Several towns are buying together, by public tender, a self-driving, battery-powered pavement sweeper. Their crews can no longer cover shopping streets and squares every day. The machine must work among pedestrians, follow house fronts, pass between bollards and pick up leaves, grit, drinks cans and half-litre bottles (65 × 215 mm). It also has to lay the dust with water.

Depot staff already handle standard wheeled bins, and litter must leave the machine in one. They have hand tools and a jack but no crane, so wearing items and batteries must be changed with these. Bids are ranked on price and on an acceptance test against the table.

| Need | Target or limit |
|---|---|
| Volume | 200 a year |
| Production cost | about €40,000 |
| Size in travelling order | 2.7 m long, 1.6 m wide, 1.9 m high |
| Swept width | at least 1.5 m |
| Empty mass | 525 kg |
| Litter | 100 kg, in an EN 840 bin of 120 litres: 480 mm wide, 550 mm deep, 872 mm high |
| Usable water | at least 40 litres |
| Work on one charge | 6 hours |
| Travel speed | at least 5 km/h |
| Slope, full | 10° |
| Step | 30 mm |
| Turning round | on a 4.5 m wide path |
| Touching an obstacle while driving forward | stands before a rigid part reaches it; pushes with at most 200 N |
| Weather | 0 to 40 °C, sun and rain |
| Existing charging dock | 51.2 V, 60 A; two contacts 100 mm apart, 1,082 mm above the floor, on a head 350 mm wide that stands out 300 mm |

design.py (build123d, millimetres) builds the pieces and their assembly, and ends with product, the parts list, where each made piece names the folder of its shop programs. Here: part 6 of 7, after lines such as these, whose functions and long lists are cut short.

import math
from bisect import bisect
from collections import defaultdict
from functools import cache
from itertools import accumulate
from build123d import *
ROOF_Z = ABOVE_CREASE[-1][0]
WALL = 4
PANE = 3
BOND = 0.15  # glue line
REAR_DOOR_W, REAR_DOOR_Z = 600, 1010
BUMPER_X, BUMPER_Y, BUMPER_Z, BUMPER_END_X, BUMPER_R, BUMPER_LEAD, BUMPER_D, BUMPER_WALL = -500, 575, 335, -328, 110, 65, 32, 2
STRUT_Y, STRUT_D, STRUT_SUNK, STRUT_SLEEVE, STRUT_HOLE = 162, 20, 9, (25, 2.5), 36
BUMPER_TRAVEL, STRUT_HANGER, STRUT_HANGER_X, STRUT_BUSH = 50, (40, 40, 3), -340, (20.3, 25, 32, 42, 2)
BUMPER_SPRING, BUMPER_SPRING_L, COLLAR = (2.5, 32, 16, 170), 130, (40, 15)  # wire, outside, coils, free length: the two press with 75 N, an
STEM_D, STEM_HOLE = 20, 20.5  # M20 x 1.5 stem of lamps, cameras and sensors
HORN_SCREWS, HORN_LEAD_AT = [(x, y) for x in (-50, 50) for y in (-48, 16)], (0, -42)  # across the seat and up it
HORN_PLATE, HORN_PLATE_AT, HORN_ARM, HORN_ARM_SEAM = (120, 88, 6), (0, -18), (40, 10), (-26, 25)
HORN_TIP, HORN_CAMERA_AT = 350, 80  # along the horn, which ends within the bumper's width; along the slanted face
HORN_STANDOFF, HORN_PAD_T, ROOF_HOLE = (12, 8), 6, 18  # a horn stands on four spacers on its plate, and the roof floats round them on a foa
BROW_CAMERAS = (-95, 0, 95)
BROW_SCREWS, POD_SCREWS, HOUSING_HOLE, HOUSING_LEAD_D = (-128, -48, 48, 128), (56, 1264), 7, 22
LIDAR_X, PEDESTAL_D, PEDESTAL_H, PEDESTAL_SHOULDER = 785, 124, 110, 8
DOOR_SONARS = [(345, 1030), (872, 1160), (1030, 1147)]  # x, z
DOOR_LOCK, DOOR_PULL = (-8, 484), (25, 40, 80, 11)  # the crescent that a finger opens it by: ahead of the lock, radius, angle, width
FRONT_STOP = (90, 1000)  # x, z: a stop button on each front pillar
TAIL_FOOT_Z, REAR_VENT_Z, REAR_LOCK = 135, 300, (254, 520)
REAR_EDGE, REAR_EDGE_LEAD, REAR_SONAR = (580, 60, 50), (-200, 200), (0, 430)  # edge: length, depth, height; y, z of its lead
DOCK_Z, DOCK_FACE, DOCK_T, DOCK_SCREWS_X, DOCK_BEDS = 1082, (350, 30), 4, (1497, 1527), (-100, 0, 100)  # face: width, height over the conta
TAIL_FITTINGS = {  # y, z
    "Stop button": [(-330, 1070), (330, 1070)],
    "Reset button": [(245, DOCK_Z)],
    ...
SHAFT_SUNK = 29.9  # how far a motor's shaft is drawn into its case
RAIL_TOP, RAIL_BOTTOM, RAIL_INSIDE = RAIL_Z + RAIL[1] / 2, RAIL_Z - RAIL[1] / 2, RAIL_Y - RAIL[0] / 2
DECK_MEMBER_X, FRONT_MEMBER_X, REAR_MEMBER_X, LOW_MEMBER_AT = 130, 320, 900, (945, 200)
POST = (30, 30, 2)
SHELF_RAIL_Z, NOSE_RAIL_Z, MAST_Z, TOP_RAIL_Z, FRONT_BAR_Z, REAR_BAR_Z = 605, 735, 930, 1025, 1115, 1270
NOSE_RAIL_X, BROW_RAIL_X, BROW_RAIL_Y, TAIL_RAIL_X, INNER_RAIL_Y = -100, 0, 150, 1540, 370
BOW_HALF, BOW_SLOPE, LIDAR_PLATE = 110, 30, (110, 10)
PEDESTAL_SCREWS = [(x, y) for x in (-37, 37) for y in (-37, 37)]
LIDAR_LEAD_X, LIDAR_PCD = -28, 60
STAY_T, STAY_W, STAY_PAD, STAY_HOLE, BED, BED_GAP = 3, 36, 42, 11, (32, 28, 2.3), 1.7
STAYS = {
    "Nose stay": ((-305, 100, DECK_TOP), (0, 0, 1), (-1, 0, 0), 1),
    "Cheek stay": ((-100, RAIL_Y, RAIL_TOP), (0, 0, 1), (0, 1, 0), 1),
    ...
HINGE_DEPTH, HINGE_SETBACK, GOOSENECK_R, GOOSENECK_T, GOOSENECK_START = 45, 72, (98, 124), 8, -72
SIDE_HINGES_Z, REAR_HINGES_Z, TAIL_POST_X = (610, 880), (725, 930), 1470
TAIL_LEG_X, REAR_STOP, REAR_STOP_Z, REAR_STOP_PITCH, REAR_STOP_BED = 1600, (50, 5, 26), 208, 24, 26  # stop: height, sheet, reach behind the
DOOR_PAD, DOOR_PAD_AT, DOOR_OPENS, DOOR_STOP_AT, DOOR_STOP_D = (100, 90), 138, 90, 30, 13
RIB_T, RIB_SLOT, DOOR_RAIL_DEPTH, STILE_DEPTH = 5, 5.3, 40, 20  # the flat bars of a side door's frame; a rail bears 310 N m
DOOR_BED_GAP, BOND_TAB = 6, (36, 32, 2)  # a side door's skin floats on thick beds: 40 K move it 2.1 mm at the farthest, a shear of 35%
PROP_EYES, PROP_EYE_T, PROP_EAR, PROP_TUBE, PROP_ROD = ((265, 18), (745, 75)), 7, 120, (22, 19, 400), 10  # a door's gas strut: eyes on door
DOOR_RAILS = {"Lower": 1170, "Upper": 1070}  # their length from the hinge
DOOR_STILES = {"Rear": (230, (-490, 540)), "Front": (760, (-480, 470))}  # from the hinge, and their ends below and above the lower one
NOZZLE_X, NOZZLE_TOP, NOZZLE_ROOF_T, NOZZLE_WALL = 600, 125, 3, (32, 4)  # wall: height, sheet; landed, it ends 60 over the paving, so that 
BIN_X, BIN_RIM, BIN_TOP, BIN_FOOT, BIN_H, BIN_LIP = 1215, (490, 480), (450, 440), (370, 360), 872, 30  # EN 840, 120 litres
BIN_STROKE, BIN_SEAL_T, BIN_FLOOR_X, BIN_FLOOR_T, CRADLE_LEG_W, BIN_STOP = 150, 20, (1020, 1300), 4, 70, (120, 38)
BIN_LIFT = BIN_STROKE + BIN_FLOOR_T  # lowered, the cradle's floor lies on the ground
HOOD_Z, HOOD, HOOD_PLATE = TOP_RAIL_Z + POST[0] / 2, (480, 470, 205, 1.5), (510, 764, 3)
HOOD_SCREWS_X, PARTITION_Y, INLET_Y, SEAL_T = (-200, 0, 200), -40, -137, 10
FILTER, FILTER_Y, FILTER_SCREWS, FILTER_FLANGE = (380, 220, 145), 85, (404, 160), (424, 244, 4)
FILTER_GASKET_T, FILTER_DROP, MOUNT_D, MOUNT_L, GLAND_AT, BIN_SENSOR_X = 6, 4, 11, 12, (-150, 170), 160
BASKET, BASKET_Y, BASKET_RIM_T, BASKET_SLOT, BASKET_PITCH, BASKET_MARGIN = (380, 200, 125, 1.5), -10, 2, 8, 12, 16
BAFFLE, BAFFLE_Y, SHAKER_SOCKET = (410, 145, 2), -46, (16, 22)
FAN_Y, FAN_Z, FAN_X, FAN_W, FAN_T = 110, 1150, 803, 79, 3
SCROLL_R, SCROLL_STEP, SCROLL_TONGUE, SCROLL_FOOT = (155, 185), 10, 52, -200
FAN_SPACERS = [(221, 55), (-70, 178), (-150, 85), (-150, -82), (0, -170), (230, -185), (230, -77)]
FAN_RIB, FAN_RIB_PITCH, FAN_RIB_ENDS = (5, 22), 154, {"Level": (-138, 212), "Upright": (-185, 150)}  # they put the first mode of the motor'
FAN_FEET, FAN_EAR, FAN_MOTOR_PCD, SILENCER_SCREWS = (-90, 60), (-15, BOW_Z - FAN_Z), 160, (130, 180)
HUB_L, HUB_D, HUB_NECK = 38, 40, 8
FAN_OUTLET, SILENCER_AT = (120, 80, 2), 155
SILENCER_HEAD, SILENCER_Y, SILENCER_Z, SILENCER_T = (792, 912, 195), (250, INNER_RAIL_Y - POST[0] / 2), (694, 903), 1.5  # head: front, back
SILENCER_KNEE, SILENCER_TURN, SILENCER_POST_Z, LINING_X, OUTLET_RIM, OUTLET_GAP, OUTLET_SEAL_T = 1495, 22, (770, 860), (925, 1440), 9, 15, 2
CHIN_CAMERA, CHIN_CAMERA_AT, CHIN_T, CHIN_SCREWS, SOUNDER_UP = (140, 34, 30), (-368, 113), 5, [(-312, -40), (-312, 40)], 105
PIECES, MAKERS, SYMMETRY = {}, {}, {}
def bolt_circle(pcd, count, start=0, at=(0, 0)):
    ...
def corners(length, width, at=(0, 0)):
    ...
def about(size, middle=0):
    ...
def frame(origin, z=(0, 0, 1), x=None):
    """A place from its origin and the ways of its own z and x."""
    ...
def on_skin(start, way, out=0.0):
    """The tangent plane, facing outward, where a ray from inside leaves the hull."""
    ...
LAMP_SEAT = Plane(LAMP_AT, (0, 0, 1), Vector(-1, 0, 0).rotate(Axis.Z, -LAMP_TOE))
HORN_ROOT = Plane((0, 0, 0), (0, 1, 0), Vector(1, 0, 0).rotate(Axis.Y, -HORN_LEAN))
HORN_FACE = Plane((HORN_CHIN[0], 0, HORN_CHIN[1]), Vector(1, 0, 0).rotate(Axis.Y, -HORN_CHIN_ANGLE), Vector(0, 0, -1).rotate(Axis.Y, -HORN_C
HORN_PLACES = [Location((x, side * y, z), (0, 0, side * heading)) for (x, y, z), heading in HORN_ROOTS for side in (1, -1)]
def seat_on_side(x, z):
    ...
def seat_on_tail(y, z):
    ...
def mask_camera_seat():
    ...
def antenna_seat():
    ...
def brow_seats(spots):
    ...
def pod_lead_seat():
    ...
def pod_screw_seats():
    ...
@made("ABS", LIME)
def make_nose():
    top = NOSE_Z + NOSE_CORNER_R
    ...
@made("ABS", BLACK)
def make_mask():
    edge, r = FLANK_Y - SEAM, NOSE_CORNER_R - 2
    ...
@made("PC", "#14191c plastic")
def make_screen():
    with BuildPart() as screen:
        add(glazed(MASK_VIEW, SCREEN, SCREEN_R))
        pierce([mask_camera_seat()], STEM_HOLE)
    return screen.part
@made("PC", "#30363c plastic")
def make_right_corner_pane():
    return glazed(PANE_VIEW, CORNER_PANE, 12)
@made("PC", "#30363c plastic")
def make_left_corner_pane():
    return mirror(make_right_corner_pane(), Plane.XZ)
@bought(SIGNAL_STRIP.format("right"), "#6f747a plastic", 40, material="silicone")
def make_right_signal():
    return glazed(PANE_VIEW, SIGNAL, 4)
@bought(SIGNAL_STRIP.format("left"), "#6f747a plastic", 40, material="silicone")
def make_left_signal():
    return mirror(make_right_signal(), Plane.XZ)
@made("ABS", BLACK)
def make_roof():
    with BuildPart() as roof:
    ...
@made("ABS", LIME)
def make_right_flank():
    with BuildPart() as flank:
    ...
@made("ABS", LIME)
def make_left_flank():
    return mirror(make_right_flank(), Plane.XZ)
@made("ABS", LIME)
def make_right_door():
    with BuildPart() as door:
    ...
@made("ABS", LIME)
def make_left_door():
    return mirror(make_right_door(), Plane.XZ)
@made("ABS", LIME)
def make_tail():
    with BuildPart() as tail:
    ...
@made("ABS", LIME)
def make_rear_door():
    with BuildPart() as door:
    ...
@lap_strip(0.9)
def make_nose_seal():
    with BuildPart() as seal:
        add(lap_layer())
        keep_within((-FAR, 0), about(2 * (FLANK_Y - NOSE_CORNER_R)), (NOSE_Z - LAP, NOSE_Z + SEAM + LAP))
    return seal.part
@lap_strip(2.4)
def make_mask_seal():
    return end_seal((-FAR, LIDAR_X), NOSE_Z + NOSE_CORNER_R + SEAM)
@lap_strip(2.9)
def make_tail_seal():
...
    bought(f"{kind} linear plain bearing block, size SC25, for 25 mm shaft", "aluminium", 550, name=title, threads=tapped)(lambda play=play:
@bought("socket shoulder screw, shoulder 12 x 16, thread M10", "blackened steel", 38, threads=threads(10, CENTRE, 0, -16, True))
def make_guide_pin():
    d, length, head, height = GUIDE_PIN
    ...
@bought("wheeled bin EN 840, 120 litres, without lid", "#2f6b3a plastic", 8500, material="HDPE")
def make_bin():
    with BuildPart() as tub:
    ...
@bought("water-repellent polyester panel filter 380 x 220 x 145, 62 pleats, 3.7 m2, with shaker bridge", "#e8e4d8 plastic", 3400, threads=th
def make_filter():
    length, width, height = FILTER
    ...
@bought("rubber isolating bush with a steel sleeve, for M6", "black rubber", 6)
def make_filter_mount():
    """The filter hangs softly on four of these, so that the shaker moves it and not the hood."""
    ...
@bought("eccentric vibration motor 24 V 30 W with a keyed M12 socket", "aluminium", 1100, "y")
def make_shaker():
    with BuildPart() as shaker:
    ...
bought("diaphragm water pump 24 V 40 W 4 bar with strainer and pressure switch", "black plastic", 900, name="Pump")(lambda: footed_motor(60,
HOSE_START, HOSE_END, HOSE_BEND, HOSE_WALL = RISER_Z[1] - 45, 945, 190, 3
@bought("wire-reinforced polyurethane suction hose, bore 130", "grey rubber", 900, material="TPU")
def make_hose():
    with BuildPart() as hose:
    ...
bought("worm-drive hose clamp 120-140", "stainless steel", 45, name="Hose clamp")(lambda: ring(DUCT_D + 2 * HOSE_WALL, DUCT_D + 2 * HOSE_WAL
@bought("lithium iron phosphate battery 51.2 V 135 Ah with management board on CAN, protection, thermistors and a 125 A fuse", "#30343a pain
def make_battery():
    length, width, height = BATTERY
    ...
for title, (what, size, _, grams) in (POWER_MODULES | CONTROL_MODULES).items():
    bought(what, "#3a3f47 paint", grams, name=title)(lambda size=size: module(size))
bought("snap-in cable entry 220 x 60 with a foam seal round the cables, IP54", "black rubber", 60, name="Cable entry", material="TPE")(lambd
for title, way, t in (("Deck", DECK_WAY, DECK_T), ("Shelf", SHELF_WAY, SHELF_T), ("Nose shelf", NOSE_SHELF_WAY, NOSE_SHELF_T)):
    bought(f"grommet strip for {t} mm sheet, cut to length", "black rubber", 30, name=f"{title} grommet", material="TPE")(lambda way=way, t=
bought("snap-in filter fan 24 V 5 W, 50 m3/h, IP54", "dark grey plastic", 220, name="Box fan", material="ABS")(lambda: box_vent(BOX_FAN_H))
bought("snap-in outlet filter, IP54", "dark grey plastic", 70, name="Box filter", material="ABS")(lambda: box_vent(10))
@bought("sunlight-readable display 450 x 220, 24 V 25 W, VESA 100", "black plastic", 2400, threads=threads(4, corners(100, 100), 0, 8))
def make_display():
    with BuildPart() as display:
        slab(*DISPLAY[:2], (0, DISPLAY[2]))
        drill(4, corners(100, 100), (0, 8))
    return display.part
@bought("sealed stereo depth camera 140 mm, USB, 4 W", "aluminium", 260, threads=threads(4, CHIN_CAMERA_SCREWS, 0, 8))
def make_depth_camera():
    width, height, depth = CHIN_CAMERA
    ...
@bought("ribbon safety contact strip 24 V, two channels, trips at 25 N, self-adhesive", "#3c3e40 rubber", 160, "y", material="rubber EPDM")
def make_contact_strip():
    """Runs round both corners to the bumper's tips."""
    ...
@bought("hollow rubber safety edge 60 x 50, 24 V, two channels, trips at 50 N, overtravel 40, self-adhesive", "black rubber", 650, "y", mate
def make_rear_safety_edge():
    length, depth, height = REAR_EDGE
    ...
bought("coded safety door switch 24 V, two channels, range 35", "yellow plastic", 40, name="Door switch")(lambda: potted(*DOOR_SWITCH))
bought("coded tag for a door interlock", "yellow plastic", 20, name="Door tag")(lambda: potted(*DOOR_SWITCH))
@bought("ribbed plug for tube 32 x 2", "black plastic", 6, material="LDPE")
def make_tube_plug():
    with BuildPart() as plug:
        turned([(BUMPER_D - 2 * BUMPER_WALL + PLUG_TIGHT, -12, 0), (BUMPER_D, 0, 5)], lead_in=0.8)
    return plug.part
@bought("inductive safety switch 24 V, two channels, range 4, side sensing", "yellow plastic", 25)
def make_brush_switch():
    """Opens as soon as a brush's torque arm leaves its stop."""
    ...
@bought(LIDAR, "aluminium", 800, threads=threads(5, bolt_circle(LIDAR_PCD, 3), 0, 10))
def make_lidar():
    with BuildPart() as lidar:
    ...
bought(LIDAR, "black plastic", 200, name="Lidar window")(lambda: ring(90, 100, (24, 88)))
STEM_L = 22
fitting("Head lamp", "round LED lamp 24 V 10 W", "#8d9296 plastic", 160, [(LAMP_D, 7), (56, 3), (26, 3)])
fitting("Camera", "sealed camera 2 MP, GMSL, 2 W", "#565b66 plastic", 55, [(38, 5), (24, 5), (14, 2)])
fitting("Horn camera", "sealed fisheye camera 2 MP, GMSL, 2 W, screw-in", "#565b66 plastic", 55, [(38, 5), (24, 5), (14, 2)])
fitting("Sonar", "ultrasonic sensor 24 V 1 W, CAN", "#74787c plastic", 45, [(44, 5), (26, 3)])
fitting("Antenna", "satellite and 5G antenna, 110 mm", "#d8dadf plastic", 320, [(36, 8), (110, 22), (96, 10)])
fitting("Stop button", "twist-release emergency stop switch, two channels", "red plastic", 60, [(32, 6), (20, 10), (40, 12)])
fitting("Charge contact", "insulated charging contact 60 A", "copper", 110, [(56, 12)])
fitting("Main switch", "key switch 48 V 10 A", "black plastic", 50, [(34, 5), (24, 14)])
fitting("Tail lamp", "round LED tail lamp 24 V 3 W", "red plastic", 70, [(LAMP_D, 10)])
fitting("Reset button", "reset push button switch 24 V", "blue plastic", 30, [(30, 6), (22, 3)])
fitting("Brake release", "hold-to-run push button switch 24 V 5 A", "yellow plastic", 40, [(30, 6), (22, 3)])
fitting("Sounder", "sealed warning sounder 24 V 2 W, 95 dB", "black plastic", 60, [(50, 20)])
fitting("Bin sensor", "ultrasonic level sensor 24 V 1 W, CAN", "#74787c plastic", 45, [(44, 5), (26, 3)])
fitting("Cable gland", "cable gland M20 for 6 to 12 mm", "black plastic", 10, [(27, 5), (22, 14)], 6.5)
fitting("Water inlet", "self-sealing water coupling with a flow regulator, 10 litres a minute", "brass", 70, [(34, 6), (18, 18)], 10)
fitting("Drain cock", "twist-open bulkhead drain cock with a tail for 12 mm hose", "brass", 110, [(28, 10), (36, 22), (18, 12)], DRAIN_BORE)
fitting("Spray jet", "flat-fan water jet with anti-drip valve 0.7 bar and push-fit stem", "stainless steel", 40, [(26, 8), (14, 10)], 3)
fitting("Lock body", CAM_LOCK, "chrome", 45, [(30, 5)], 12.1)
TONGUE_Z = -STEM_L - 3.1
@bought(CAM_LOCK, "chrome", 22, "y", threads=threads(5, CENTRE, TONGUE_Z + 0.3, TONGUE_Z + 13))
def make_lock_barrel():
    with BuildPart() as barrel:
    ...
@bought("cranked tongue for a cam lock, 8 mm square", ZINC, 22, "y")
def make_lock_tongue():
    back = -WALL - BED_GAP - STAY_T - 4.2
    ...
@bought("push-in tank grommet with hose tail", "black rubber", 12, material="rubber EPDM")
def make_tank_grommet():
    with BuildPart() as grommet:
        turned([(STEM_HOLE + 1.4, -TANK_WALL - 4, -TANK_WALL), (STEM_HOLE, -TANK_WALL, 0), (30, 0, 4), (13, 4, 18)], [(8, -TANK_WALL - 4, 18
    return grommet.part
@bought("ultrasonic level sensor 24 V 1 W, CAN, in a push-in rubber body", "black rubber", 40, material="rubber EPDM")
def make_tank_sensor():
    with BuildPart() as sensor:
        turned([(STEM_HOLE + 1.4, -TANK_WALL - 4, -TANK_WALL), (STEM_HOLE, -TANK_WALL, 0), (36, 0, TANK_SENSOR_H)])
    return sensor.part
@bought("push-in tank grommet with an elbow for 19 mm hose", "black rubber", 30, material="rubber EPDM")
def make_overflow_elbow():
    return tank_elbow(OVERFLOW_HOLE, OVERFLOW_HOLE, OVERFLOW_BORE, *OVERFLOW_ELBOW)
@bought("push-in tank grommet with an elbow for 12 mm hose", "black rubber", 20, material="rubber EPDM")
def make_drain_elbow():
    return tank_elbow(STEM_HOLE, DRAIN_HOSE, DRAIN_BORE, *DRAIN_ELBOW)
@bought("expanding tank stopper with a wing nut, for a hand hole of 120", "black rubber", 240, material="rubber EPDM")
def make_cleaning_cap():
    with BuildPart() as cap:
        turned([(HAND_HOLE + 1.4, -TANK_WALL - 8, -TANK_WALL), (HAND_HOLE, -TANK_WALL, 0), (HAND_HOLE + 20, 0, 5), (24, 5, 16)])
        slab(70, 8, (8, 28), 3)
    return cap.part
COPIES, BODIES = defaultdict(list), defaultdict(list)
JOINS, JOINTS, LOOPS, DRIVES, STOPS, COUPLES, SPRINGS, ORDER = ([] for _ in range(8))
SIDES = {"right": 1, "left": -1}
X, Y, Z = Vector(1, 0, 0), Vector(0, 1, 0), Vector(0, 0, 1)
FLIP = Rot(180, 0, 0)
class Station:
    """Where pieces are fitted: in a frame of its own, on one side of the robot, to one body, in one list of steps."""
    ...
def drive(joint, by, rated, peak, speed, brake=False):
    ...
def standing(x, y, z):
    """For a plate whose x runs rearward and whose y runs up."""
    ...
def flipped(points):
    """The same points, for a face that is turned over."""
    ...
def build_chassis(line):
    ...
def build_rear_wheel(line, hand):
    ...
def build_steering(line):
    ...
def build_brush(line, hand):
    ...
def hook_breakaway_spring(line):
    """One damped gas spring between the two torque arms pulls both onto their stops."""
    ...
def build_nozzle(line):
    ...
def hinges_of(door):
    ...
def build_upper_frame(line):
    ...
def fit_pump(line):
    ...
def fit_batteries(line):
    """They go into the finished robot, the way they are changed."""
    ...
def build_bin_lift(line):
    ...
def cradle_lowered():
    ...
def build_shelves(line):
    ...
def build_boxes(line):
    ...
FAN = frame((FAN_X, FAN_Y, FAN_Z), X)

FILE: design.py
def build_silencer(line):
    bench = line.aside("silencer")
    floor = bench.put("Silencer floor", Pos(0, 0, SILENCER_Z[0] - SILENCER_T / 2))
    walls = [bench.put(piece, weld=floor) for piece in ("Silencer inner wall", "Silencer")]
    for wall, y in zip(walls, about(SILENCER_W - 2 * SILENCER_T - SEAL_T, sum(SILENCER_Y) / 2)):
        bench.put("Silencer lining", standing(sum(LINING_X) / 2, y, SILENCER_LEVEL), Z, 220, glue=wall)
    flange = bench.put("Silencer flange", outlet_seat().offset(STAY_T / 2).location, weld=floor)
    top = bench.aside("silencer lid")
    lid = top.put("Silencer lid", Pos(0, 0, SILENCER_Z[1] + SILENCER_T / 2), glue=walls)
    neck = top.at(FAN * Pos(SILENCER_AT, SCROLL_FOOT, FAN_W - FAN_OUTLET[1] / 2))
    outlet = neck.put("Fan outlet", way=Y, weld=lid)
    for seat in OUTLET_NUTS:
        neck.rivet_nuts(outlet, seat.location)
    bench.bring("silencer lid", -20 * X, 40 * Z)
    for seat in SILENCER_NUTS:
        bench.rivet_nuts(walls[1], seat.location)
    bench.put("Outlet seal", way=outlet_seat().z_dir, glue=flange)
    line.bring("silencer", -20 * Y, -40 * Z, 950 * X)
    line.screws(6, 40, frame((TAIL_POST_X, INNER_RAIL_Y + HALF_POST, 0), Y, Z), [(z, 0) for z in SILENCER_POST_Z])


def build_suction(line):
    at_fan = line.at(FAN)
    fan = at_fan.aside("fan")
    rotor = fan.at(body="fan")
    bearers = [fan.put("Fan motor plate", Pos(0, 0, -FAN_T / 2))]
    for which, along, beside in (("Level", X, Y), ("Upright", Y, -X)):
        bearers += [fan.put(f"{which} fan rib", frame(beside * at - FAN_T * Z, beside, along), -Z, weld=bearers) for at in about(FAN_RIB_PITCH)]
    face = Pos(0, 0, -FAN_T) * FLIP
    motor = fan.step([fan.place("Fan motor", face), rotor.place("Fan rotor", Pos(0, 0, -FAN_T - SHAFT_SUNK))], -Z, 60)
    fan.screws(6, 12, Location(), bolt_circle(FAN_MOTOR_PCD, 4, 45), "Button screw")
    rotor.put("Impeller", Pos(0, 0, 2))
    rotor.end_screw(Pos(0, 0, 2 + HUB_L))
    case = fan.aside("fan case")
    side = case.put("Fan inlet plate", Pos(0, 0, FAN_W + FAN_T / 2))
    case.put("Fan scroll", Pos(0, 0, FAN_W / 2), -Z, weld=side)
    case.put("Fan tongue", frame((TONGUE_AT.X + 1.7, (TONGUE_AT.Y + SCROLL_FOOT) / 2, FAN_W / 2), X), -Z, 90, weld=side)
    for point in FAN_SPACERS:
        case.put("Fan spacer", Pos(*point), -Z, 90, weld=side)
    fan.bring("fan case", 100 * Z)
    fan.screws(6, 16, face, flipped(FAN_SPACERS))
    line.bring("fan", 35 * Z, 260 * X, 500 * Z, aside=cradle_lowered())
    foot = MAST_Z - FAN_Z
    at_fan.screws(6, 16, Location(), [FAN_EAR])
    at_fan.screws(6, 16, Pos(0, foot, FAN_W) * FLIP, [(x, 0) for x in FAN_FEET])
    at_fan.joint("fan", "chassis", (0, 0, 0), -Z)
    drive("fan", motor, 3.8, 7.5, 30000)
    at_fan.screws(6, 45, Pos(0, foot, FAN_W + FAN_T + POST[0]), [(x, 0) for x in SILENCER_SCREWS])

    hose = line.aside("hose")
    bellows = hose.put("Hose")
    for seat in (Pos(NOZZLE_X, 0, HOSE_START + 20) * FLIP, frame((HOSE_END - 20, INLET_Y, FAN_Z), X)):
        hose.put("Hose clamp", seat, clamp=bellows)
    line.bring("hose", 50 * Z)
    hood = line.at(Pos(BIN_X, 0, HOOD_Z)).aside("hood")
    floor, roof = HOOD_PLATE[2], HOOD_PLATE[2] + HOOD[2]
    cover = hood.put("Hood", Pos(0, 0, roof) * FLIP)
    hood.put("Deflector", Pos(-130, INLET_Y + 6, roof - HOOD[3]), -Z, 210, weld=cover)
    partition = hood.put("Hood partition", standing(0, PARTITION_Y, floor), -Z, 210, weld=cover)
    stubs = [hood.put("Hood stub", frame((-HOOD[0] / 2, y, FAN_Z - HOOD_Z), -X), weld=cover) for y in (INLET_Y, FAN_Y)]
    lid = hood.put("Hood plate", Pos(0, 0, floor / 2), -Z, weld=[cover, partition])
    hood.put("Baffle", standing(0, BAFFLE_Y, 0), -Z, weld=lid)
    hood.rivet_nuts(lid, Pos(0, FILTER_Y, 0) * FLIP, corners(*FILTER_SCREWS))
    hood.put("Bin stop", frame(((HOOD_PLATE[0] + floor) / 2, 0, floor - BIN_STOP[1] / 2), X), weld=lid)
    for piece, seat, nut_way in (("Cable gland", HOOD_GLAND, [(0, -60, 0), (0, 0, -250)]), ("Bin sensor", BIN_SENSOR_SEAT, ())):
        hood.fitting(piece, Pos(0, 0, roof) * FLIP * seat.location, HOOD[3], nut_way)
    hood.put("Bin seal", Pos(0, 0, -BIN_SEAL_T / 2), -Z, glue=lid)
    window = hood.at(Pos(0, FILTER_Y, 0))
    window.put("Filter gasket", Pos(0, 0, -FILTER_GASKET_T / 2), -Z, glue=lid)
    panel = window.at(Pos(0, 0, -FILTER_DROP)).aside("filter")
    panel.put("Filter")
    panel.put("Shaker", Pos(0, 0, FILTER[2]))
    panel.screws(6, 16, Pos(0, 0, FILTER[2] + 8), SHAKER_SCREWS)
    window.bring("filter", -230 * Z)
    window.step([window.place("Filter mount", Pos(*p)) for p in corners(*FILTER_SCREWS)], -Z, 30)
    under = window.at(Pos(0, 0, -MOUNT_L - BASKET_RIM_T))
    screen = under.aside("leaf basket")
    screen.put("Basket rim", Pos(0, 0, BASKET_RIM_T / 2), weld=screen.put("Leaf basket", Pos(0, BASKET_Y, -BASKET[2])))
    under.bring("leaf basket", -60 * Z)
    under.screws(6, 25, FLIP, corners(*FILTER_SCREWS), then=[(0, 0, -BASKET[2])])
    line.put("Fan gasket", FAN * Pos(0, 0, FAN_W + FAN_T + SEAL_T / 2), glue=side)
    line.bring("hood", 700 * X)
    line.screws(6, 16, Pos(BIN_X, 0, HOOD_Z + floor), [(x, y) for x in HOOD_SCREWS_X for y in about(2 * INNER_RAIL_Y)])
    JOINS.extend([bellows, pipe, "press"] for pipe in ("Riser-1", stubs[0]))  # pushed on, and squeezed by the worm-drive clamps


# From a stay's screw to the nearest opening of the shell.
WAYS_OUT = {
    "Cheek stay": [(150, 0, 0), (0, 300, 0)],
    "Lower mask stay": [(220, 40, 0), (0, 400, 0)],
    "Upper mask stay": [(190, 0, 0), (0, 500, 0)],
    "Pillar stay": [(150, 0, 0), (0, 300, 0)],
    "Arch stay": [(-40, 0, -100), (0, 300, 0)],
    "Upper flank stay": [(240, -140, 0), (300, 0, 0)],
    "Lower flank stay": [(240, -140, 0), (300, 0, 0)],
}


def stay_place(name):
    return reach_to_skin(*STAYS[name])[0]


def hang_panel(line, bench, name, panel, stays, way, sides=(1, -1)):
    """Bonds the stays to a finished panel, brings it to the frame and screws it on."""
    for side in sides:
        for piece in stays:
            bench.at(side=side).bond(piece, STAYS[piece], panel)
    line.bring(name, way)
    for side in sides:
        for piece in stays:
            line.at(side=side).screws(6, 16, stay_place(piece) * Pos(0, 0, STAY_T), kind="Washer screw", then=WAYS_OUT.get(piece, ()))


def build_bumper(line):
    seat = DECK_MEMBER_X - STRUT_HANGER[1] / 2
    struts = line.both(frame((0, STRUT_Y, BUMPER_Z), X))
    collars = []
    for s in struts:
        spring = s.put("Bumper spring", Pos(0, 0, seat - BUMPER_SPRING_L), X, 80, [(0, 420, 0)])
        collars.append(s.at(body="bumper").put("Clamp collar", Pos(0, 0, seat - BUMPER_SPRING_L - COLLAR[1]), X, 80, [(0, 420, 0)]))
        SPRINGS.append({"copy": spring, "from": ["bumper", s.point((0, 0, seat - BUMPER_SPRING_L))], "to": ["chassis", s.point((0, 0, seat))]})
    bench = line.aside("bumper", "bumper")
    bar = bench.put("Bumper", Pos(BUMPER_X, 0, BUMPER_Z))
    for s, collar in zip(bench.both(), collars):
        strut = s.put("Bumper strut", struts[0].base, weld=bar, clamp=collar)
        s.put("Bumper sleeve", struts[0].base, travel=STRUT_ENDS[1] - STRUT_ENDS[0], weld=strut)
        end = s.put("Bumper end", Pos(BUMPER_X, BUMPER_Y, BUMPER_Z), Y, weld=bar)
        s.put("Tube plug", frame((BUMPER_END_X, BUMPER_Y, BUMPER_Z), X), press=end)
    bench.put("Contact strip", Pos(BUMPER_X, 0, BUMPER_Z), -X, 200, glue=bar)
    line.bring("bumper", -620 * X)
    for s in struts:
        s.at(body="bumper").end_screw(Pos(0, 0, STRUT_ENDS[1]), 10)
    line.joint("bumper", "chassis", (STRUT_HANGER_X, STRUT_Y, BUMPER_Z), X, "slide", range=[0, BUMPER_TRAVEL])
    STOPS.extend([{"joint": "bumper", "at": 0, "between": ["End washer M10-1", "Strut bush-2"]}, {"joint": "bumper", "at": BUMPER_TRAVEL, "between": ["Bumper sleeve-1", "Strut bush-1"]}])


def build_shell(line):
    chin = line.aside("chin camera")
    chin.put("Chin bracket")
    chin.put("Depth camera", CHIN_SEAT.location)
    chin.screws(4, 10, CHIN_SEAT.location * Pos(0, 0, -CHIN_T) * FLIP, CHIN_CAMERA_SCREWS)
    chin.fitting("Sounder", CHIN_SEAT.location * Pos(0, -SOUNDER_UP), CHIN_T)
    line.bring("chin camera", -100 * X)
    line.screws(6, 12, Pos(0, 0, RAIL_TOP - CHIN_T) * FLIP, CHIN_SCREWS)

    bench = line.aside("nose")
    nose = bench.put("Nose")
    bench.put("Nose seal", way=X, glue=nose)
    for s in bench.both():
        s.fitting("Head lamp", LAMP_SEAT.location, WALL)
        s.stick("Door switch", switch_seat("side", 1), nose)
    hang_panel(line, bench, "nose", nose, ["Nose stay", "Cheek stay"], -420 * X)

    build_bumper(line)

    bench = line.aside("mask")
    mask = bench.put("Mask")
    bench.put("Mask seal", way=X, glue=mask)
    for pane in ("Screen", "Right corner pane", "Left corner pane", "Right signal", "Left signal"):
        bench.put(pane, way=-X, glue=mask)
    bench.fitting("Camera", mask_camera_seat().offset(BOND + PANE).location, WALL + BOND + PANE + 0.2)
    hang_panel(line, bench, "mask", mask, ["Lower mask stay", "Upper mask stay"], -600 * X)

    bench = line.aside("tail")
    tail = bench.put("Tail")
    for piece in ("Tail seal", "Rear door seal"):
        bench.put(piece, way=-X, glue=tail)
    inward = -dock_face().z_dir
    beds = [bench.put("Adhesive", dock_face().location * Pos(y, 0), inward, 20, glue=tail) for y in DOCK_BEDS]
    bench.put("Dock bar", Pos(0, 0, HOOD_Z), -X, 30, glue=beds)
    for piece, spots in TAIL_FITTINGS.items():
        for at in spots:
            seat = seat_on_tail(*at)
            askew = STEM_D * 0.75 * seat.z_dir.cross(inward).length
            bench.fitting(piece, seat.location, dock_face().to_local_coords(seat.origin).Z + DOCK_T + askew if (piece, at) in DOCKED else WALL + 0.2)
    bench.stick("Door switch", switch_seat("rear", 1), tail)
    for s in bench.both():
        bed = s.put("Adhesive", rear_stop_face().location * Pos(REAR_STOP_BED, 0) * Rot(0, 0, 90), -X, 20, glue=tail)
        s.put("Rear door stop", rear_stop_place(), -X, 20, glue=bed)
    hang_panel(line, bench, "tail", tail, ["Upper tail stay", "Lower tail stay"], 250 * X)
    for s in line.both(TAIL_LEG_FACE.location):
        s.screws(6, 16, Pos(0, 0, REAR_STOP[1]), REAR_STOP_SCREWS, "Washer screw")
    line.screws(6, 16, Pos(0, 0, HOOD_Z + DOCK_T), DOCK_SCREWS, "Washer screw")

    for k, place in enumerate(HORN_PLACES, 1):
        line.put("Horn pad", place * HORN_ROOT.offset(HORN_PAD_T / 2 - HORN_STANDOFF[1]).location, glue=f"Horn plate-{k}")
    bench = line.aside("roof")
    roof = bench.put("Roof")
    for piece in ("Right roof seal", "Left roof seal"):
        bench.put(piece, way=-Z, glue=roof)
    bench.housing("Brow", BROW_SEATS, brow_seats(BROW_SCREWS), brow_seats(BROW_CAMERAS), roof, 80 * Z - 100 * X)
    bench.fitting("Antenna", antenna_seat().location)
    line.bring("roof", 400 * Z)
    for k, place in enumerate(HORN_PLACES, 1):
        horn = line.at(place).aside(f"horn {k}")
        horn.several("Spacer nut", HORN_ROOT.location * FLIP, flipped(HORN_SCREWS), 16, crimp=horn.put("Horn"))
        horn.put("Horn camera", HORN_FACE.location * Pos(HORN_CAMERA_AT, 0))
        root = line.at(place * HORN_ROOT.location)
        root.bring(f"horn {k}", 60 * Z)
        root.screws(6, 20, Pos(0, 0, -HORN_STANDOFF[1] - HORN_PLATE[2]) * FLIP, flipped(HORN_SCREWS), then=[(0, 0, -95), (120 * (place.position.X < LIDAR_X), math.copysign(300, place.position.Y), 0)])
    mast = line.at(Pos(LIDAR_X, 0, ROOF_Z)).aside("lidar")
    mast.put("Lidar pedestal")
    mast.step([mast.place(piece, Pos(0, 0, PEDESTAL_H)) for piece in ("Lidar", "Lidar window")], Z, 20)
    mast.screws(5, 16, Pos(0, 0, PEDESTAL_H - 8) * FLIP, bolt_circle(LIDAR_PCD, 3))
    line.bring("lidar", 40 * Z)
    line.screws(6, 25, Pos(LIDAR_X, 0, ROOF_Z - WALL - LIDAR_PLATE[1]) * FLIP, PEDESTAL_SCREWS, then=[(0, -180, -60), (0, -200, -240), (0, -300, 0)])

    for hand, side in SIDES.items():
        bench = line.aside(f"{hand} flank")
        flank = bench.put(f"{hand.capitalize()} flank")
        bench.put(f"{hand.capitalize()} door seal", way=-side * Y, glue=flank)
        bench.at(side=side).fitting("Stop button", seat_on_side(*FRONT_STOP).location, WALL + 0.4)  # the panel is curved under the nut
        bench.at(side=side).housing(f"{hand.capitalize()} pod", [POD_FACE], pod_screw_seats(), [pod_lead_seat()], flank, 60 * Y + 40 * Z)
        hang_panel(line, bench, f"{hand} flank", flank, ["Pillar stay", "Arch stay", "Upper flank stay", "Lower flank stay"], 200 * side * Y, [side])


def lay_rib_beds(bench, door):
    """Gives, for each bar of the frame, the seats of its tabs and their beds."""
    spots = {f"{which} door rail": [(x, rail_level(which)) for x in (400, 640, 860, end - 40)] for which, end in DOOR_RAILS.items()}
    spots |= {f"{which} door stile": [(x, z) for z in (low + 30, low / 2, high - 40)] for which, (x, (low, high)) in DOOR_STILES.items()}
    bed = lambda seat: bench.put("Thick adhesive", seat.offset(BOND_TAB[2]).location, -seat.z_dir, 20, glue=door)
    return {piece: [(in_door(*at), bed(in_door(*at))) for at in places] for piece, places in spots.items()}


def weld_door_frame(bench, necks, beds):
    jig = bench.at(door_hinges("side")[0].location)
    rails = [jig.put(f"{which} door rail", Pos(0, 0, rail_level(which)), Y, weld=neck) for which, neck in zip(DOOR_RAILS, necks)]
    stiles = [jig.put(f"{which} door stile", frame((x, 0, 0), -X, Z), -Y, weld=rails) for which, (x, _) in DOOR_STILES.items()]
    for bar, tabs in zip(rails + stiles, beds.values()):
        for seat, bed in tabs:
            bench.put("Bond tab", seat.offset(BOND_TAB[2] / 2).location, travel=20, weld=bar, glue=bed)


PROP_LEVEL = (RIB_T + PROP_EYE_T) / 2 + 0.5
PROP_PINS = [Pos(x, y, PROP_LEVEL - RIB_T / 2) * Rot(0, 0, turn) for (x, y), turn in zip(PROP_EYES, (-90, 90))]


def fit_gas_strut(hinge, door):
    """It holds a side door open and is its stop: 250 N at the door's edge pull it with 1.3 kN."""
    eye, anchor = (Vector(x, y, PROP_LEVEL) for x, y in PROP_EYES)
    along, pivot, stroke = (eye - anchor).normalized(), f"{door} strut pivot", f"{door} strut stroke"
    parts = ((pivot, "Gas strut", anchor), (stroke, "Gas strut rod", eye))
    unit = hinge.step([hinge.at(body=body).place(piece, frame(at, along, Z.cross(along))) for body, piece, at in parts], -Y, 200)
    hinge.pin("Link pin", PROP_PINS[1], [(0, 200, 0)])
    hinge.joint(pivot, "chassis", anchor, Z)
    hinge.joint(stroke, pivot, anchor, along, "slide")
    LOOPS.append({"between": [stroke, door], "at": hinge.point(eye), "axis": hinge.way(Z)})
    return unit

def build_door(line, piece, kind, side, lock_seat, striker):
    name = piece.lower()
    fixed = line.at(side=side)
    bench = fixed.aside(name, name)
    door = bench.at(side=1).put(piece)
    for seat in [seat_on_side(*at) for at in DOOR_SONARS] if kind == "side" else [seat_on_tail(*REAR_SONAR)]:
        bench.fitting("Sonar", seat.location)
    if kind == "rear":
        bench.put("Rear safety edge", way=X, glue=door)
    bench.stick("Door tag", switch_seat(kind, -1), door)
    bench.put("Panel nut", lock_seat * Pos(0, 0, -WALL - 0.2) * FLIP)
    lock = [bench.place("Lock body", lock_seat), bench.at(body=f"{name} lock").place("Lock barrel", lock_seat)]
    bench.step(lock, Plane(lock_seat).z_dir, 30)
    barrel = bench.at(lock_seat, body=f"{name} lock")
    barrel.put("Lock tongue", way=-Z)
    barrel.screws(5, 10, Pos(0, 0, TONGUE_Z) * FLIP)
    seats = [door_pad_seat(*HINGES[title]) for title, _ in hinges_of(kind)]
    glue = "Thick adhesive" if kind == "side" else "Adhesive"
    beds = [[bench.put(glue, seat.location * Pos(*p), -seat.z_dir, 20, glue=door) for p in corners(DOOR_PAD[0] - BED[0], DOOR_PAD[1] - BED[1])] for seat in seats]
    rib_beds = lay_rib_beds(bench, door) if kind == "side" else None
    jig, necks = rib_beds and bench.aside(f"{name} frame"), []
    for (title, hinge), seat, under in zip(hinges_of(kind), seats, beds):
        half = jig or bench.aside(f"{title.lower()} hinge")
        necks.append(half.put(f"{title} gooseneck", hinge.location))
        half.put("Door pad", seat.offset(-STAY_T / 2).location, weld=necks[-1], glue=under)
        if not jig:
            bench.bring(f"{title.lower()} hinge", 30 * hinge.y_dir)
    if jig:
        weld_door_frame(jig, necks, rib_beds)
        bench.bring(f"{name} frame", 60 * hinge.y_dir)
    for hinge in door_hinges(kind):
        doorway = [tuple(130 * hinge.x_dir), tuple(-200 * hinge.y_dir)]
        fixed.put("Thrust washer", hinge.offset(-GOOSENECK_T / 2 - 1).location, travel=10, then=doorway)
        if kind == "rear":
            stop = [necks[-1], *fixed.screws(8, 8, hinge.offset(HINGE_ARM_Z + GOOSENECK_T / 2).location, [DOOR_STOP], then=doorway)]
    lower = fixed.at(door_hinges(kind)[0].location)
    if kind == "side":
        stop = fit_gas_strut(lower, name)
    turn = {"at": fixed.point(hinge.origin), "axis": fixed.way(-side * hinge.z_dir), "angle": 45}
    line.steps.append({"put": ["@" + name], "turn": turn, "path": [fixed.way(move) for move in (102 * hinge.x_dir, -200 * hinge.y_dir)]})
    for hinge in door_hinges(kind):
        fixed.pin("Door pin", hinge.offset(HINGE_ARM_Z / 2).location, [(60, 0, 0) if kind == "side" else (-25, -70, 0), (0, 0, -hinge.origin.Z)])
    if kind == "side":
        lower.at(body=name).pin("Link pin", PROP_PINS[0], [(-60, -45, 0), (0, 0, -SIDE_HINGES_Z[0] - 20)])
    fixed.joint(name, "chassis", hinge.origin, -hinge.z_dir, range=[0, DOOR_OPENS], after={f"{name} lock": 90}, holds_by="hand")
    fixed.joint(f"{name} lock", name, lock_seat.position, Plane(lock_seat).z_dir, range=[0, 90], holds_by=lock)
    STOPS.extend([{"joint": name, "at": 0, "between": [door, striker]}, {"joint": name, "at": DOOR_OPENS, "between": stop}])


def set_strikers(line):
    """They are set last, from below, against the shut doors."""
    for s in line.both(stay_place("Door striker")):
        s.put("Door striker", way=Y, travel=20, then=[(30, -30, 0), (200, -38, 0), (0, 0, -190), (190, 0, 0), (0, 0, -270)])
        s.screws(6, 16, Pos(0, 0, STAY_T), kind="Washer screw", then=[(300, 0, 0), (0, 0, -120), (30, 30, 0), (0, 0, -320)])
    lap = on_skin((1000, REAR_DOOR_W / 2 + 7, REAR_LOCK[1]), X, -WALL).offset(-BED_GAP - 0.3).location
    bed = line.put("Adhesive", lap * Pos(10, 0) * Rot(0, 0, 90), -X, then=[(0, 0, -500)], glue="Tail-1")
    line.steps.append({"put": [line.place("Rear striker", lap * Pos(0, 0, -STAY_T / 2))], "path": [line.at(lap).way(-32 * Y), [-60, 0, 0], [0, 0, -470]]})
    JOINS.append(["Rear striker-1", bed, "glue"])


def build_robot():
    line = Station()
    build_chassis(line)
    for hand in SIDES:
        build_rear_wheel(line, hand)
    build_steering(line)
    build_nozzle(line)
    for hand in SIDES:
        build_brush(line, hand)
    hook_breakaway_spring(line)
    fit_pump(line)
    build_upper_frame(line)
    build_shelves(line)
    build_silencer(line)
    build_bin_lift(line)
    build_boxes(line)
    build_suction(line)
    build_shell(line)
    fit_batteries(line)
    lowered = cradle_lowered()
    tub = line.at(body="bin lift").place("Bin", Pos(BIN_X, 0, BIN_LIFT))
    ORDER.append({"put": [tub], "path": [[0, 0, -BIN_STROKE], [850, 0, 0]], "aside": lowered})
    JOINS.append([tub, "Cradle floor-1", "rests"])
    for k, (hand, side) in enumerate(SIDES.items(), 1):
        title = hand.capitalize()
        build_door(line, f"{title} door", "side", side, seat_on_side(*DOOR_LOCK).location * Rot(0, 0, -90), f"Door striker-{k}")
    build_door(line, "Rear door", "rear", 1, seat_on_tail(*REAR_LOCK).location, "Rear striker-1")
    set_strikers(line)

def copies(piece):
    shape = MAKERS[piece]()
    return [place * shape for place in COPIES[piece]]


# ---------------------------------------------------------------- cables and water lines
# The corners of each cable's way along the frame, by the copy that it leads to.
HARNESS = {
    "Battery-1": [(410, -350, 710), (410, -210, 710), (270, -210, 710), (270, -210, 610), (350, -210, 610), (350, 245, 610), (290, 245, 610)],
    "Battery-2": [(280, -330, 690), (280, -330, 600), (350, -330, 600), (350, -245, 600), (290, -245, 600)],
    "24 V to Contactor-2": [(560, -320, 700), (560, -270, 700)],
    "24 V to stop loop": [(520, -250, 740), (360, -250, 740), (360, -250, 700), (320, -250, 700), (320, -250, 760), (100, -250, 760), (100, -250, 820), (100, -190, 820)],
    "24 V to Computer": [(320, -290, 690), (320, -290, 740), (50, -290, 740), (50, -290, 830)],
    "24 V to supply": [(320, -270, 690), (320, -270, 770), (80, -270, 770), (80, -270, 820)],
    "Charge contact-1": [(680, -340, 700), (680, -280, 700), (810, -280, 700), (810, -280, 750), (810, -370, 750), (860, -370, 750), (860, -370, 1060), (1490, -370, 1060), (1490, -50, 1060)],
    "Traction motor-1": [(630, -340, 710), (860, -340, 710), (860, -340, 640), (860, 430, 640), (860, 430, 500), (1200, 430, 500), (1200, 370, 500), (1260, 370, 500)],
    "Traction motor-1 encoder and brake": [(630, -170, 710), (810, -170, 710), (810, -90, 710), (810, -90, 630), (810, 430, 630), (810, 430, 490), (1250, 430, 490), (1250, 430, 540), (1250, 330, 540)],
    "Stop button-1": [(190, -160, 830), (190, -250, 830), (260, -250, 830), (260, -370, 830), (260, -370, 1010), (840, -370, 1010), (840, -370, 1050), (840, -330, 1050)],
    "Safety relay to Contactor-1": [(170, -220, 810), (170, -220, 780), (120, -220, 780), (120, -220, 810), (120, -260, 810), (320, -260, 810), (320, -260, 710), (400, -260, 710), (400, -260, 740), (400, -340, 740), (540, -340, 740)],
    "Charge contact-2": [(430, -330, 700), (300, -330, 700), (300, -400, 700), (300, -400, 1000), (870, -400, 1000), (870, -350, 1000), (870, -350, 1060), (1480, -350, 1060), (1480, 50, 1060)],
    "Traction motor-2": [(650, -310, 710), (880, -310, 710), (880, -310, 500)],
    "Traction motor-2 encoder and brake": [(820, -170, 700), (820, -170, 660), (820, -370, 660), (910, -370, 660), (910, -370, 500), (1050, -370, 500)],
    "Stop button-2": [(190, -140, 830), (190, 250, 830), (300, 250, 830), (300, 390, 830), (300, 390, 1000), (810, 390, 1000), (810, 340, 1000), (810, 340, 1050), (810, 380, 1050), (1270, 380, 1050), (1270, 330, 1050)],
    "Safety relay to Contactor-2": [(170, -140, 830), (170, -250, 830), (170, -250, 780), (320, -250, 780), (320, -220, 780), (320, -220, 700), (440, -220, 700), (440, -300, 700), (540, -300, 700)],
    "Main fuse to Converter": [(490, -350, 680), (490, -290, 680), (490, -290, 730), (430, -290, 730)],
    "Charge diode to Main fuse": [(610, -320, 740), (610, -270, 740), (450, -270, 740), (450, -330, 740)],
    "Fuse block to Brush driver": [(520, -220, 680), (520, -220, 730), (450, -220, 730), (450, -220, 690)],
    "drivers to Brush driver": [(140, -140, 820), (140, -240, 820), (140, -240, 770), (250, -240, 770), (250, -160, 770), (250, -160, 710), (410, -160, 710), (410, -160, 680)],
    "Fuse block to Steering driver": [(520, -160, 690), (520, -110, 690), (410, -110, 690)],
    "Brush driver to Steering driver": [(430, -250, 680), (380, -250, 680), (380, -130, 680)],
    "Fuse block to Traction driver": [(480, -180, 690), (480, -280, 690), (810, -280, 690), (810, -280, 630), (810, -190, 630), (810, -190, 710)],
    "Steering driver to Traction driver": [(430, -190, 680), (430, -190, 720), (430, -140, 720), (670, -140, 720), (670, -140, 690)],
    "Fuse block to Fan driver": [(560, -180, 700), (560, -240, 700), (670, -240, 700)],
    "Traction driver to Fan driver": [(690, -270, 690), (640, -270, 690), (640, -270, 660), (640, -300, 660), (640, -300, 690)],
    "Safety relay to Traction driver": [(220, -120, 810), (220, -120, 840), (190, -120, 840), (190, -240, 840), (250, -240, 840), (250, -240, 800), (250, -140, 800), (250, -140, 710), (430, -140, 710), (430, -140, 740), (690, -140, 740), (690, -140, 690)],
    "Converter to Safety relay": [(430, -230, 690), (320, -230, 690), (320, -230, 770), (320, -260, 770), (130, -260, 770), (130, -260, 810), (130, -120, 810)],
    "Computer to computer": [(30, -20, 820), (0, -20, 820), (0, -50, 820)],
    "Computer to Router": [(10, 40, 850), (10, 120, 850), (170, 120, 850)],
    "Computer to Navigation unit": [(50, 60, 840), (170, 60, 840), (170, 60, 810)],
    "Battery-2 bus": [(690, -370, 690), (350, -370, 690), (350, -340, 690), (280, -340, 690), (280, -340, 610), (320, -340, 610), (320, -305, 610)],
    "Battery-1 bus": [(320, -185, 600), (320, 185, 600)],
    "Main switch-1": [(450, -290, 720), (450, -250, 720), (450, -250, 680), (450, -290, 680), (870, -290, 680), (870, -390, 680), (870, -390, 950), (870, -340, 950), (870, -340, 1020), (1560, -340, 1020), (1560, -340, 1052)],
    "Reset button-1": [(190, -70, 810), (160, -70, 810), (160, 250, 810), (250, 250, 810), (250, 370, 810), (250, 370, 1000), (300, 370, 1000), (300, 400, 1000), (850, 400, 1000), (850, 370, 1000), (850, 370, 1060), (1550, 370, 1060)],
    "Brake release-1": [(710, -270, 690), (810, -270, 690), (810, -370, 690), (930, -370, 690), (930, -370, 1000), (1430, -370, 1000), (1430, -400, 1000), (1430, -400, 1060), (1550, -400, 1060)],
    "Door switch-1": [(170, -100, 830), (140, -100, 830), (140, 250, 830), (140, 250, 760), (-70, 250, 760), (-70, 440, 760), (-70, 440, 590)],
    "Door switch-2": [(220, -80, 810), (220, -80, 850), (-10, -80, 850), (-10, -80, 810), (-10, -260, 810), (-10, -260, 760), (-70, -260, 760), (-70, -440, 760), (-70, -440, 590)],
    "Door switch-3": [(170, -80, 840), (130, -80, 840), (130, -80, 810), (130, 240, 810), (130, 240, 760), (250, 240, 760), (250, 370, 760), (250, 370, 490), (990, 370, 490), (990, 400, 490), (1230, 400, 490), (1230, 370, 490), (1300, 370, 490), (1300, 370, 580), (1560, 370, 580), (1560, 320, 580)],
    "Contact strip-1": [(190, -30, 810), (190, -30, 790), (0, -30, 790), (0, -30, 810), (0, -280, 810), (0, -280, 740), (-230, -280, 740), (-230, -90, 740), (-230, -90, 470), (-380, -90, 470)],
    "Fan motor-1": [(810, -300, 700), (810, -380, 700), (870, -380, 700), (870, -380, 940), (870, 40, 940), (765, 40, 940), (765, 40, 1150), (610, 40, 1150)],
    "Steering motor-1": [(430, -190, 700), (330, -190, 700), (330, -190, 640), (330, -110, 640), (330, -110, 740), (80, -110, 740), (80, 120, 740)],
    "Steering encoder-1": [(450, -150, 690), (330, -150, 690), (330, -150, 730), (0, -150, 730), (0, 0, 730)],
    "Small actuator-1": [(-20, -140, 850), (110, -140, 850), (110, -240, 850), (110, -240, 760), (270, -240, 760), (270, -240, 610), (410, -240, 610), (410, -70, 610), (410, -70, 570), (500, -70, 570)],
    "Large actuator-1": [(50, -70, 820), (50, -260, 820), (50, -260, 760), (250, -260, 760), (250, -370, 760), (250, -370, 490), (920, -370, 490), (920, -250, 490), (960, -250, 490), (960, -250, 450), (960, -130, 450)],
    "Pump-1": [(10, -280, 820), (10, -280, 740), (130, -280, 740), (130, -280, 520)],
    "Shaker-1": [(-30, -160, 820), (-30, 190, 820), (190, 190, 820), (190, 240, 820), (190, 240, 770), (190, 370, 770), (300, 370, 770), (300, 410, 770), (300, 410, 1000), (860, 410, 1000), (860, 360, 1000), (860, 360, 1050), (1060, 360, 1050), (1060, 280, 1050)],
    "Head lamp-2": [(120, -290, 820), (120, -290, 740), (120, -370, 740), (-220, -370, 740)],
    "Head lamp-1": [(-160, -360, 510), (-160, -360, 470), (-160, 370, 470), (-160, 370, 510)],
    "Tail lamp-1": [(90, -150, 820), (90, -280, 820), (90, -280, 770), (90, -430, 770), (280, -430, 770), (280, -430, 490), (1270, -430, 490), (1270, -430, 540), (1270, -370, 540), (1270, -370, 600), (1650, -370, 600)],
    "Tail lamp-2": [(1640, -350, 570), (1440, -350, 570), (1440, -400, 570), (1440, -400, 1050), (1440, -250, 1050), (1470, -250, 1050), (1470, 400, 1050), (1470, 400, 580), (1650, 400, 580), (1650, 360, 580)],
    "Sonar-1": [(80, -120, 840), (180, -120, 840), (180, -280, 840), (180, -280, 710), (180, -430, 710), (270, -430, 710), (270, -430, 430), (1360, -430, 430), (1360, -395, 430), (1360, -395, 330), (1630, -395, 330)],
    "Sonar-2": [(1670, -350, 580), (1450, -350, 580), (1450, -400, 580), (1450, -400, 1050), (1480, -400, 1050), (1480, 400, 1050), (1480, 400, 590), (1630, 400, 590), (1630, 360, 590), (1630, 360, 320)],
    "Sounder-1": [(120, -90, 840), (50, -90, 840), (50, -240, 840), (-60, -240, 840), (-60, -210, 840), (-60, -210, 760), (-250, -210, 760), (-250, 0, 760), (-250, 0, 440)],
    "Box fan-2": [(120, 130, 820), (120, 130, 850)],
    "Box fan-1": [(210, 170, 830), (210, -140, 830), (150, -140, 830), (150, -240, 830), (150, -240, 780), (310, -240, 780), (310, -240, 700), (430, -240, 700), (430, -240, 720), (740, -240, 720)],
    "Tank sensor-1": [(80, -100, 840), (190, -100, 840), (190, 240, 840), (250, 240, 840), (250, 240, 1090), (300, 240, 1090), (300, 240, 1150), (550, 240, 1150)],
    "Bin sensor-1": [(570, 210, 1120), (770, 210, 1120), (770, 210, 1260), (770, -70, 1260), (1260, -70, 1260), (1260, -130, 1260), (1260, -130, 1310), (1320, -130, 1310), (1320, -130, 1280)],
    "Display-1": [(30, 60, 840), (30, 240, 840), (-60, 240, 840), (-60, 240, 800), (-60, 150, 800), (-60, 150, 860)],
    "Depth camera-1": [(10, 240, 830), (10, 240, 780), (-250, 240, 780), (-250, 40, 780), (-250, 40, 450)],
    "Camera-1": [(70, 80, 820), (70, 80, 840), (70, 250, 840), (70, 250, 770), (-220, 250, 770), (-220, 250, 740), (-220, 20, 740), (-320, 20, 740), (-320, 20, 670)],
    "Camera-2": [(30, 80, 830), (70, 80, 830), (70, -250, 830), (70, -250, 1140), (70, -120, 1140), (-50, -120, 1140), (-50, -120, 1170)],
    "Camera-3": [(-10, 80, 820), (-10, 80, 850), (-10, 220, 850), (-10, 220, 830), (-10, 250, 830), (-70, 250, 830), (-70, 0, 830), (-70, 0, 930), (-50, 0, 930)],
    "Camera-4": [(50, 100, 840), (50, 250, 840), (-70, 250, 840), (-70, 90, 840), (-70, 90, 930), (-50, 90, 930)],
    "Horn camera-1": [(30, 100, 830), (30, 250, 830), (60, 250, 830), (60, 250, 1140)],
    "Horn camera-2": [(10, 70, 820), (60, 70, 820), (60, -130, 820), (60, -130, 840), (60, -250, 840), (60, -250, 1140)],
    "Horn camera-3": [(100, 120, 820), (100, 120, 840), (100, 250, 840), (100, 250, 860), (260, 250, 860), (260, 370, 860), (260, 370, 990), (310, 370, 990), (310, 390, 990), (860, 390, 990), (860, 360, 990), (950, 360, 990), (950, 340, 990), (950, 340, 1060), (1460, 340, 1060)],
    "Horn camera-4": [(30, 150, 820), (160, 150, 820), (160, -230, 820), (160, -230, 840), (160, -250, 840), (160, -250, 870), (270, -250, 870), (270, -370, 870), (270, -370, 1000), (850, -370, 1000), (850, -340, 1000), (850, -340, 1060), (1460, -340, 1060)],
    "Antenna-1": [(150, -240, 810), (250, -240, 810), (250, 0, 810), (250, 0, 1090), (300, 0, 1090), (300, 0, 1330)],
    "Lidar-1": [(150, -240, 820), (250, -240, 820), (250, -370, 820), (250, -370, 1020), (760, -370, 1020), (760, -370, 1290), (760, -250, 1290), (760, -250, 1360)],
    "Tank grommet-1": [(1540, 360, 1060), (790, 360, 1060), (790, 360, 1150), (790, 240, 1150)],
    "Tank grommet-2": [(0, -190, 610), (310, -190, 610), (310, 240, 610), (240, 240, 610)],
    "Swing motor-1": [(-20, -180, 840), (40, -180, 840), (40, 240, 840), (40, 240, 760), (-260, 240, 760), (-260, 200, 760)],
    "Small actuator-2": [(-20, -160, 830), (30, -160, 830), (30, -250, 830), (30, -250, 770), (-230, -250, 770), (-230, 270, 770), (-230, 270, 600)],
    "Brush motor-1": [(320, -200, 690), (320, -200, 740), (320, -150, 740), (-170, -150, 740), (-170, 70, 740), (-220, 70, 740)],
    "Spray jet-1": [(-20, -150, 580), (-20, -150, 510), (-200, -150, 510)],
    "Camera-5": [(-10, 120, 820), (-10, 180, 820), (180, 180, 820), (180, 180, 840), (180, 250, 840), (240, 250, 840), (240, 370, 840), (240, 370, 1050), (300, 370, 1050), (300, 400, 1050), (750, 400, 1050), (750, 400, 1240), (750, 440, 1240)],
    "Right signal-1": [(120, -110, 850), (20, -110, 850), (20, -110, 830), (20, 250, 830), (20, 250, 780), (-230, 250, 780)],
    "Sonar-5": [(80, -80, 830), (80, 240, 830), (80, 240, 780), (80, 370, 780), (300, 370, 780), (300, 400, 780), (300, 400, 990), (870, 400, 990), (870, 370, 990), (1220, 370, 990)],
    "Swing motor-2": [(30, -100, 820), (30, -240, 820), (30, -240, 760), (-260, -240, 760), (-260, -200, 760)],
    "Small actuator-3": [(20, -120, 820), (20, -270, 820), (20, -270, 780), (-220, -270, 780), (-220, -270, 600)],
    "Brush motor-2": [(450, -170, 690), (320, -170, 690), (320, -170, 740), (-220, -170, 740), (-220, -70, 740)],
    "Spray jet-2": [(-40, -150, 580), (-40, -150, 510), (-40, -70, 510)],
    "Camera-6": [(140, 140, 820), (140, -140, 820), (140, -140, 840), (140, -250, 840), (140, -250, 880), (240, -250, 880), (240, -370, 880), (240, -370, 1030), (750, -370, 1030), (750, -370, 1240), (750, -440, 1240)],
    "Left signal-1": [(60, -130, 820), (60, -240, 820), (60, -240, 780), (60, -320, 780)],
    "Sonar-8": [(80, -160, 830), (80, -240, 830), (80, -240, 860), (240, -240, 860), (240, -430, 860), (240, -430, 1020), (930, -430, 1020), (930, -400, 1020), (1220, -400, 1020), (1220, -400, 990)],
    "Computer to Safety relay": [(0, 140, 820), (0, 140, 850), (0, -60, 850), (170, -60, 850)],
    "Brush switch-1": [(180, -150, 840), (50, -150, 840), (50, 260, 840), (50, 260, 770), (-240, 260, 770), (-240, 260, 740), (-240, 125, 740), (-240, 125, 494)],
    "Brush switch-2": [(180, -110, 830), (60, -110, 830), (60, -260, 830), (60, -260, 770), (-240, -260, 770), (-240, -260, 740), (-240, -125, 740), (-240, -125, 494)],
    "Rear safety edge-1": [(180, -70, 820), (180, -250, 820), (250, -250, 820), (250, -360, 820), (250, -360, 990), (1440, -360, 990), (1440, -330, 990), (1440, -330, 830), (1520, -330, 830)],
    "Sonar-9": [(1650, -395, 570), (1560, -410, 570), (1560, -410, 835)],
    "Front brake-1": [(710, -190, 710), (230, -190, 710), (230, 0, 710), (230, 0, 345)],
    "Stop button-3": [(180, -130, 840), (110, -130, 840), (110, 250, 840), (110, 250, 980)],
    "Stop button-4": [(180, -90, 840), (110, -90, 840), (110, -250, 840), (110, -250, 980)],
}
CABLES, RUNS = [], {}
POWER, WATER = "orange rubber", "blue plastic"


def place_of(copy):
    piece, number = copy.rsplit("-", 1)
    return COPIES[piece][int(number) - 1]


def on_copy(copy, *points):
    """Corners that are given in a copy's own frame, and ride on its body."""
    body = next(name for name, members in BODIES.items() if copy in members)
    return [(body, (place_of(copy) * Pos(*p)).position) for p in points]


def plug(copy, at, way, lead=30):
    return on_copy(copy, at, Vector(at) + way * lead)


def stem(copy, lead=25, aside=0):
    return plug(copy, (aside, 0, -STEM_L), -Z, lead)


def cable(name, d, source, load, finish="black rubber"):
    """Straight runs and bends of three diameters; where the body changes, the bend is as wide as its legs allow, for slack."""
    RUNS[name] = (d, source, load)
    way = source + [("chassis", Vector(p)) for p in HARNESS.get(name, ())] + load[::-1]
    legs = [b - a for (_, a), (_, b) in zip(way, way[1:])]
    marks = [(way[0][0], way[0][1], legs[0])]
    for (before, _), (after, corner), into, out in zip(way, way[1:], legs, legs[1:]):
        reach = 3.2 * d * math.tan(math.radians(into.get_angle(out)) / 2)
        if before != after:
            reach = max(reach, min(into.length, out.length) - 3.6 * d)
        if reach > 0.2:
            reach = min(max(reach, d), into.length - 1, out.length - 1)
            marks += [(before, corner - into.normalized() * reach, into), (after, corner + out.normalized() * reach, out)]
    marks.append((way[-1][0], way[-1][1], legs[-1]))
    CABLES.append({"d": d, "finish": finish, "through": [[body, [round(v, 2) for v in p], [round(v, 4) for v in along.normalized()]] for body, p, along in marks]})
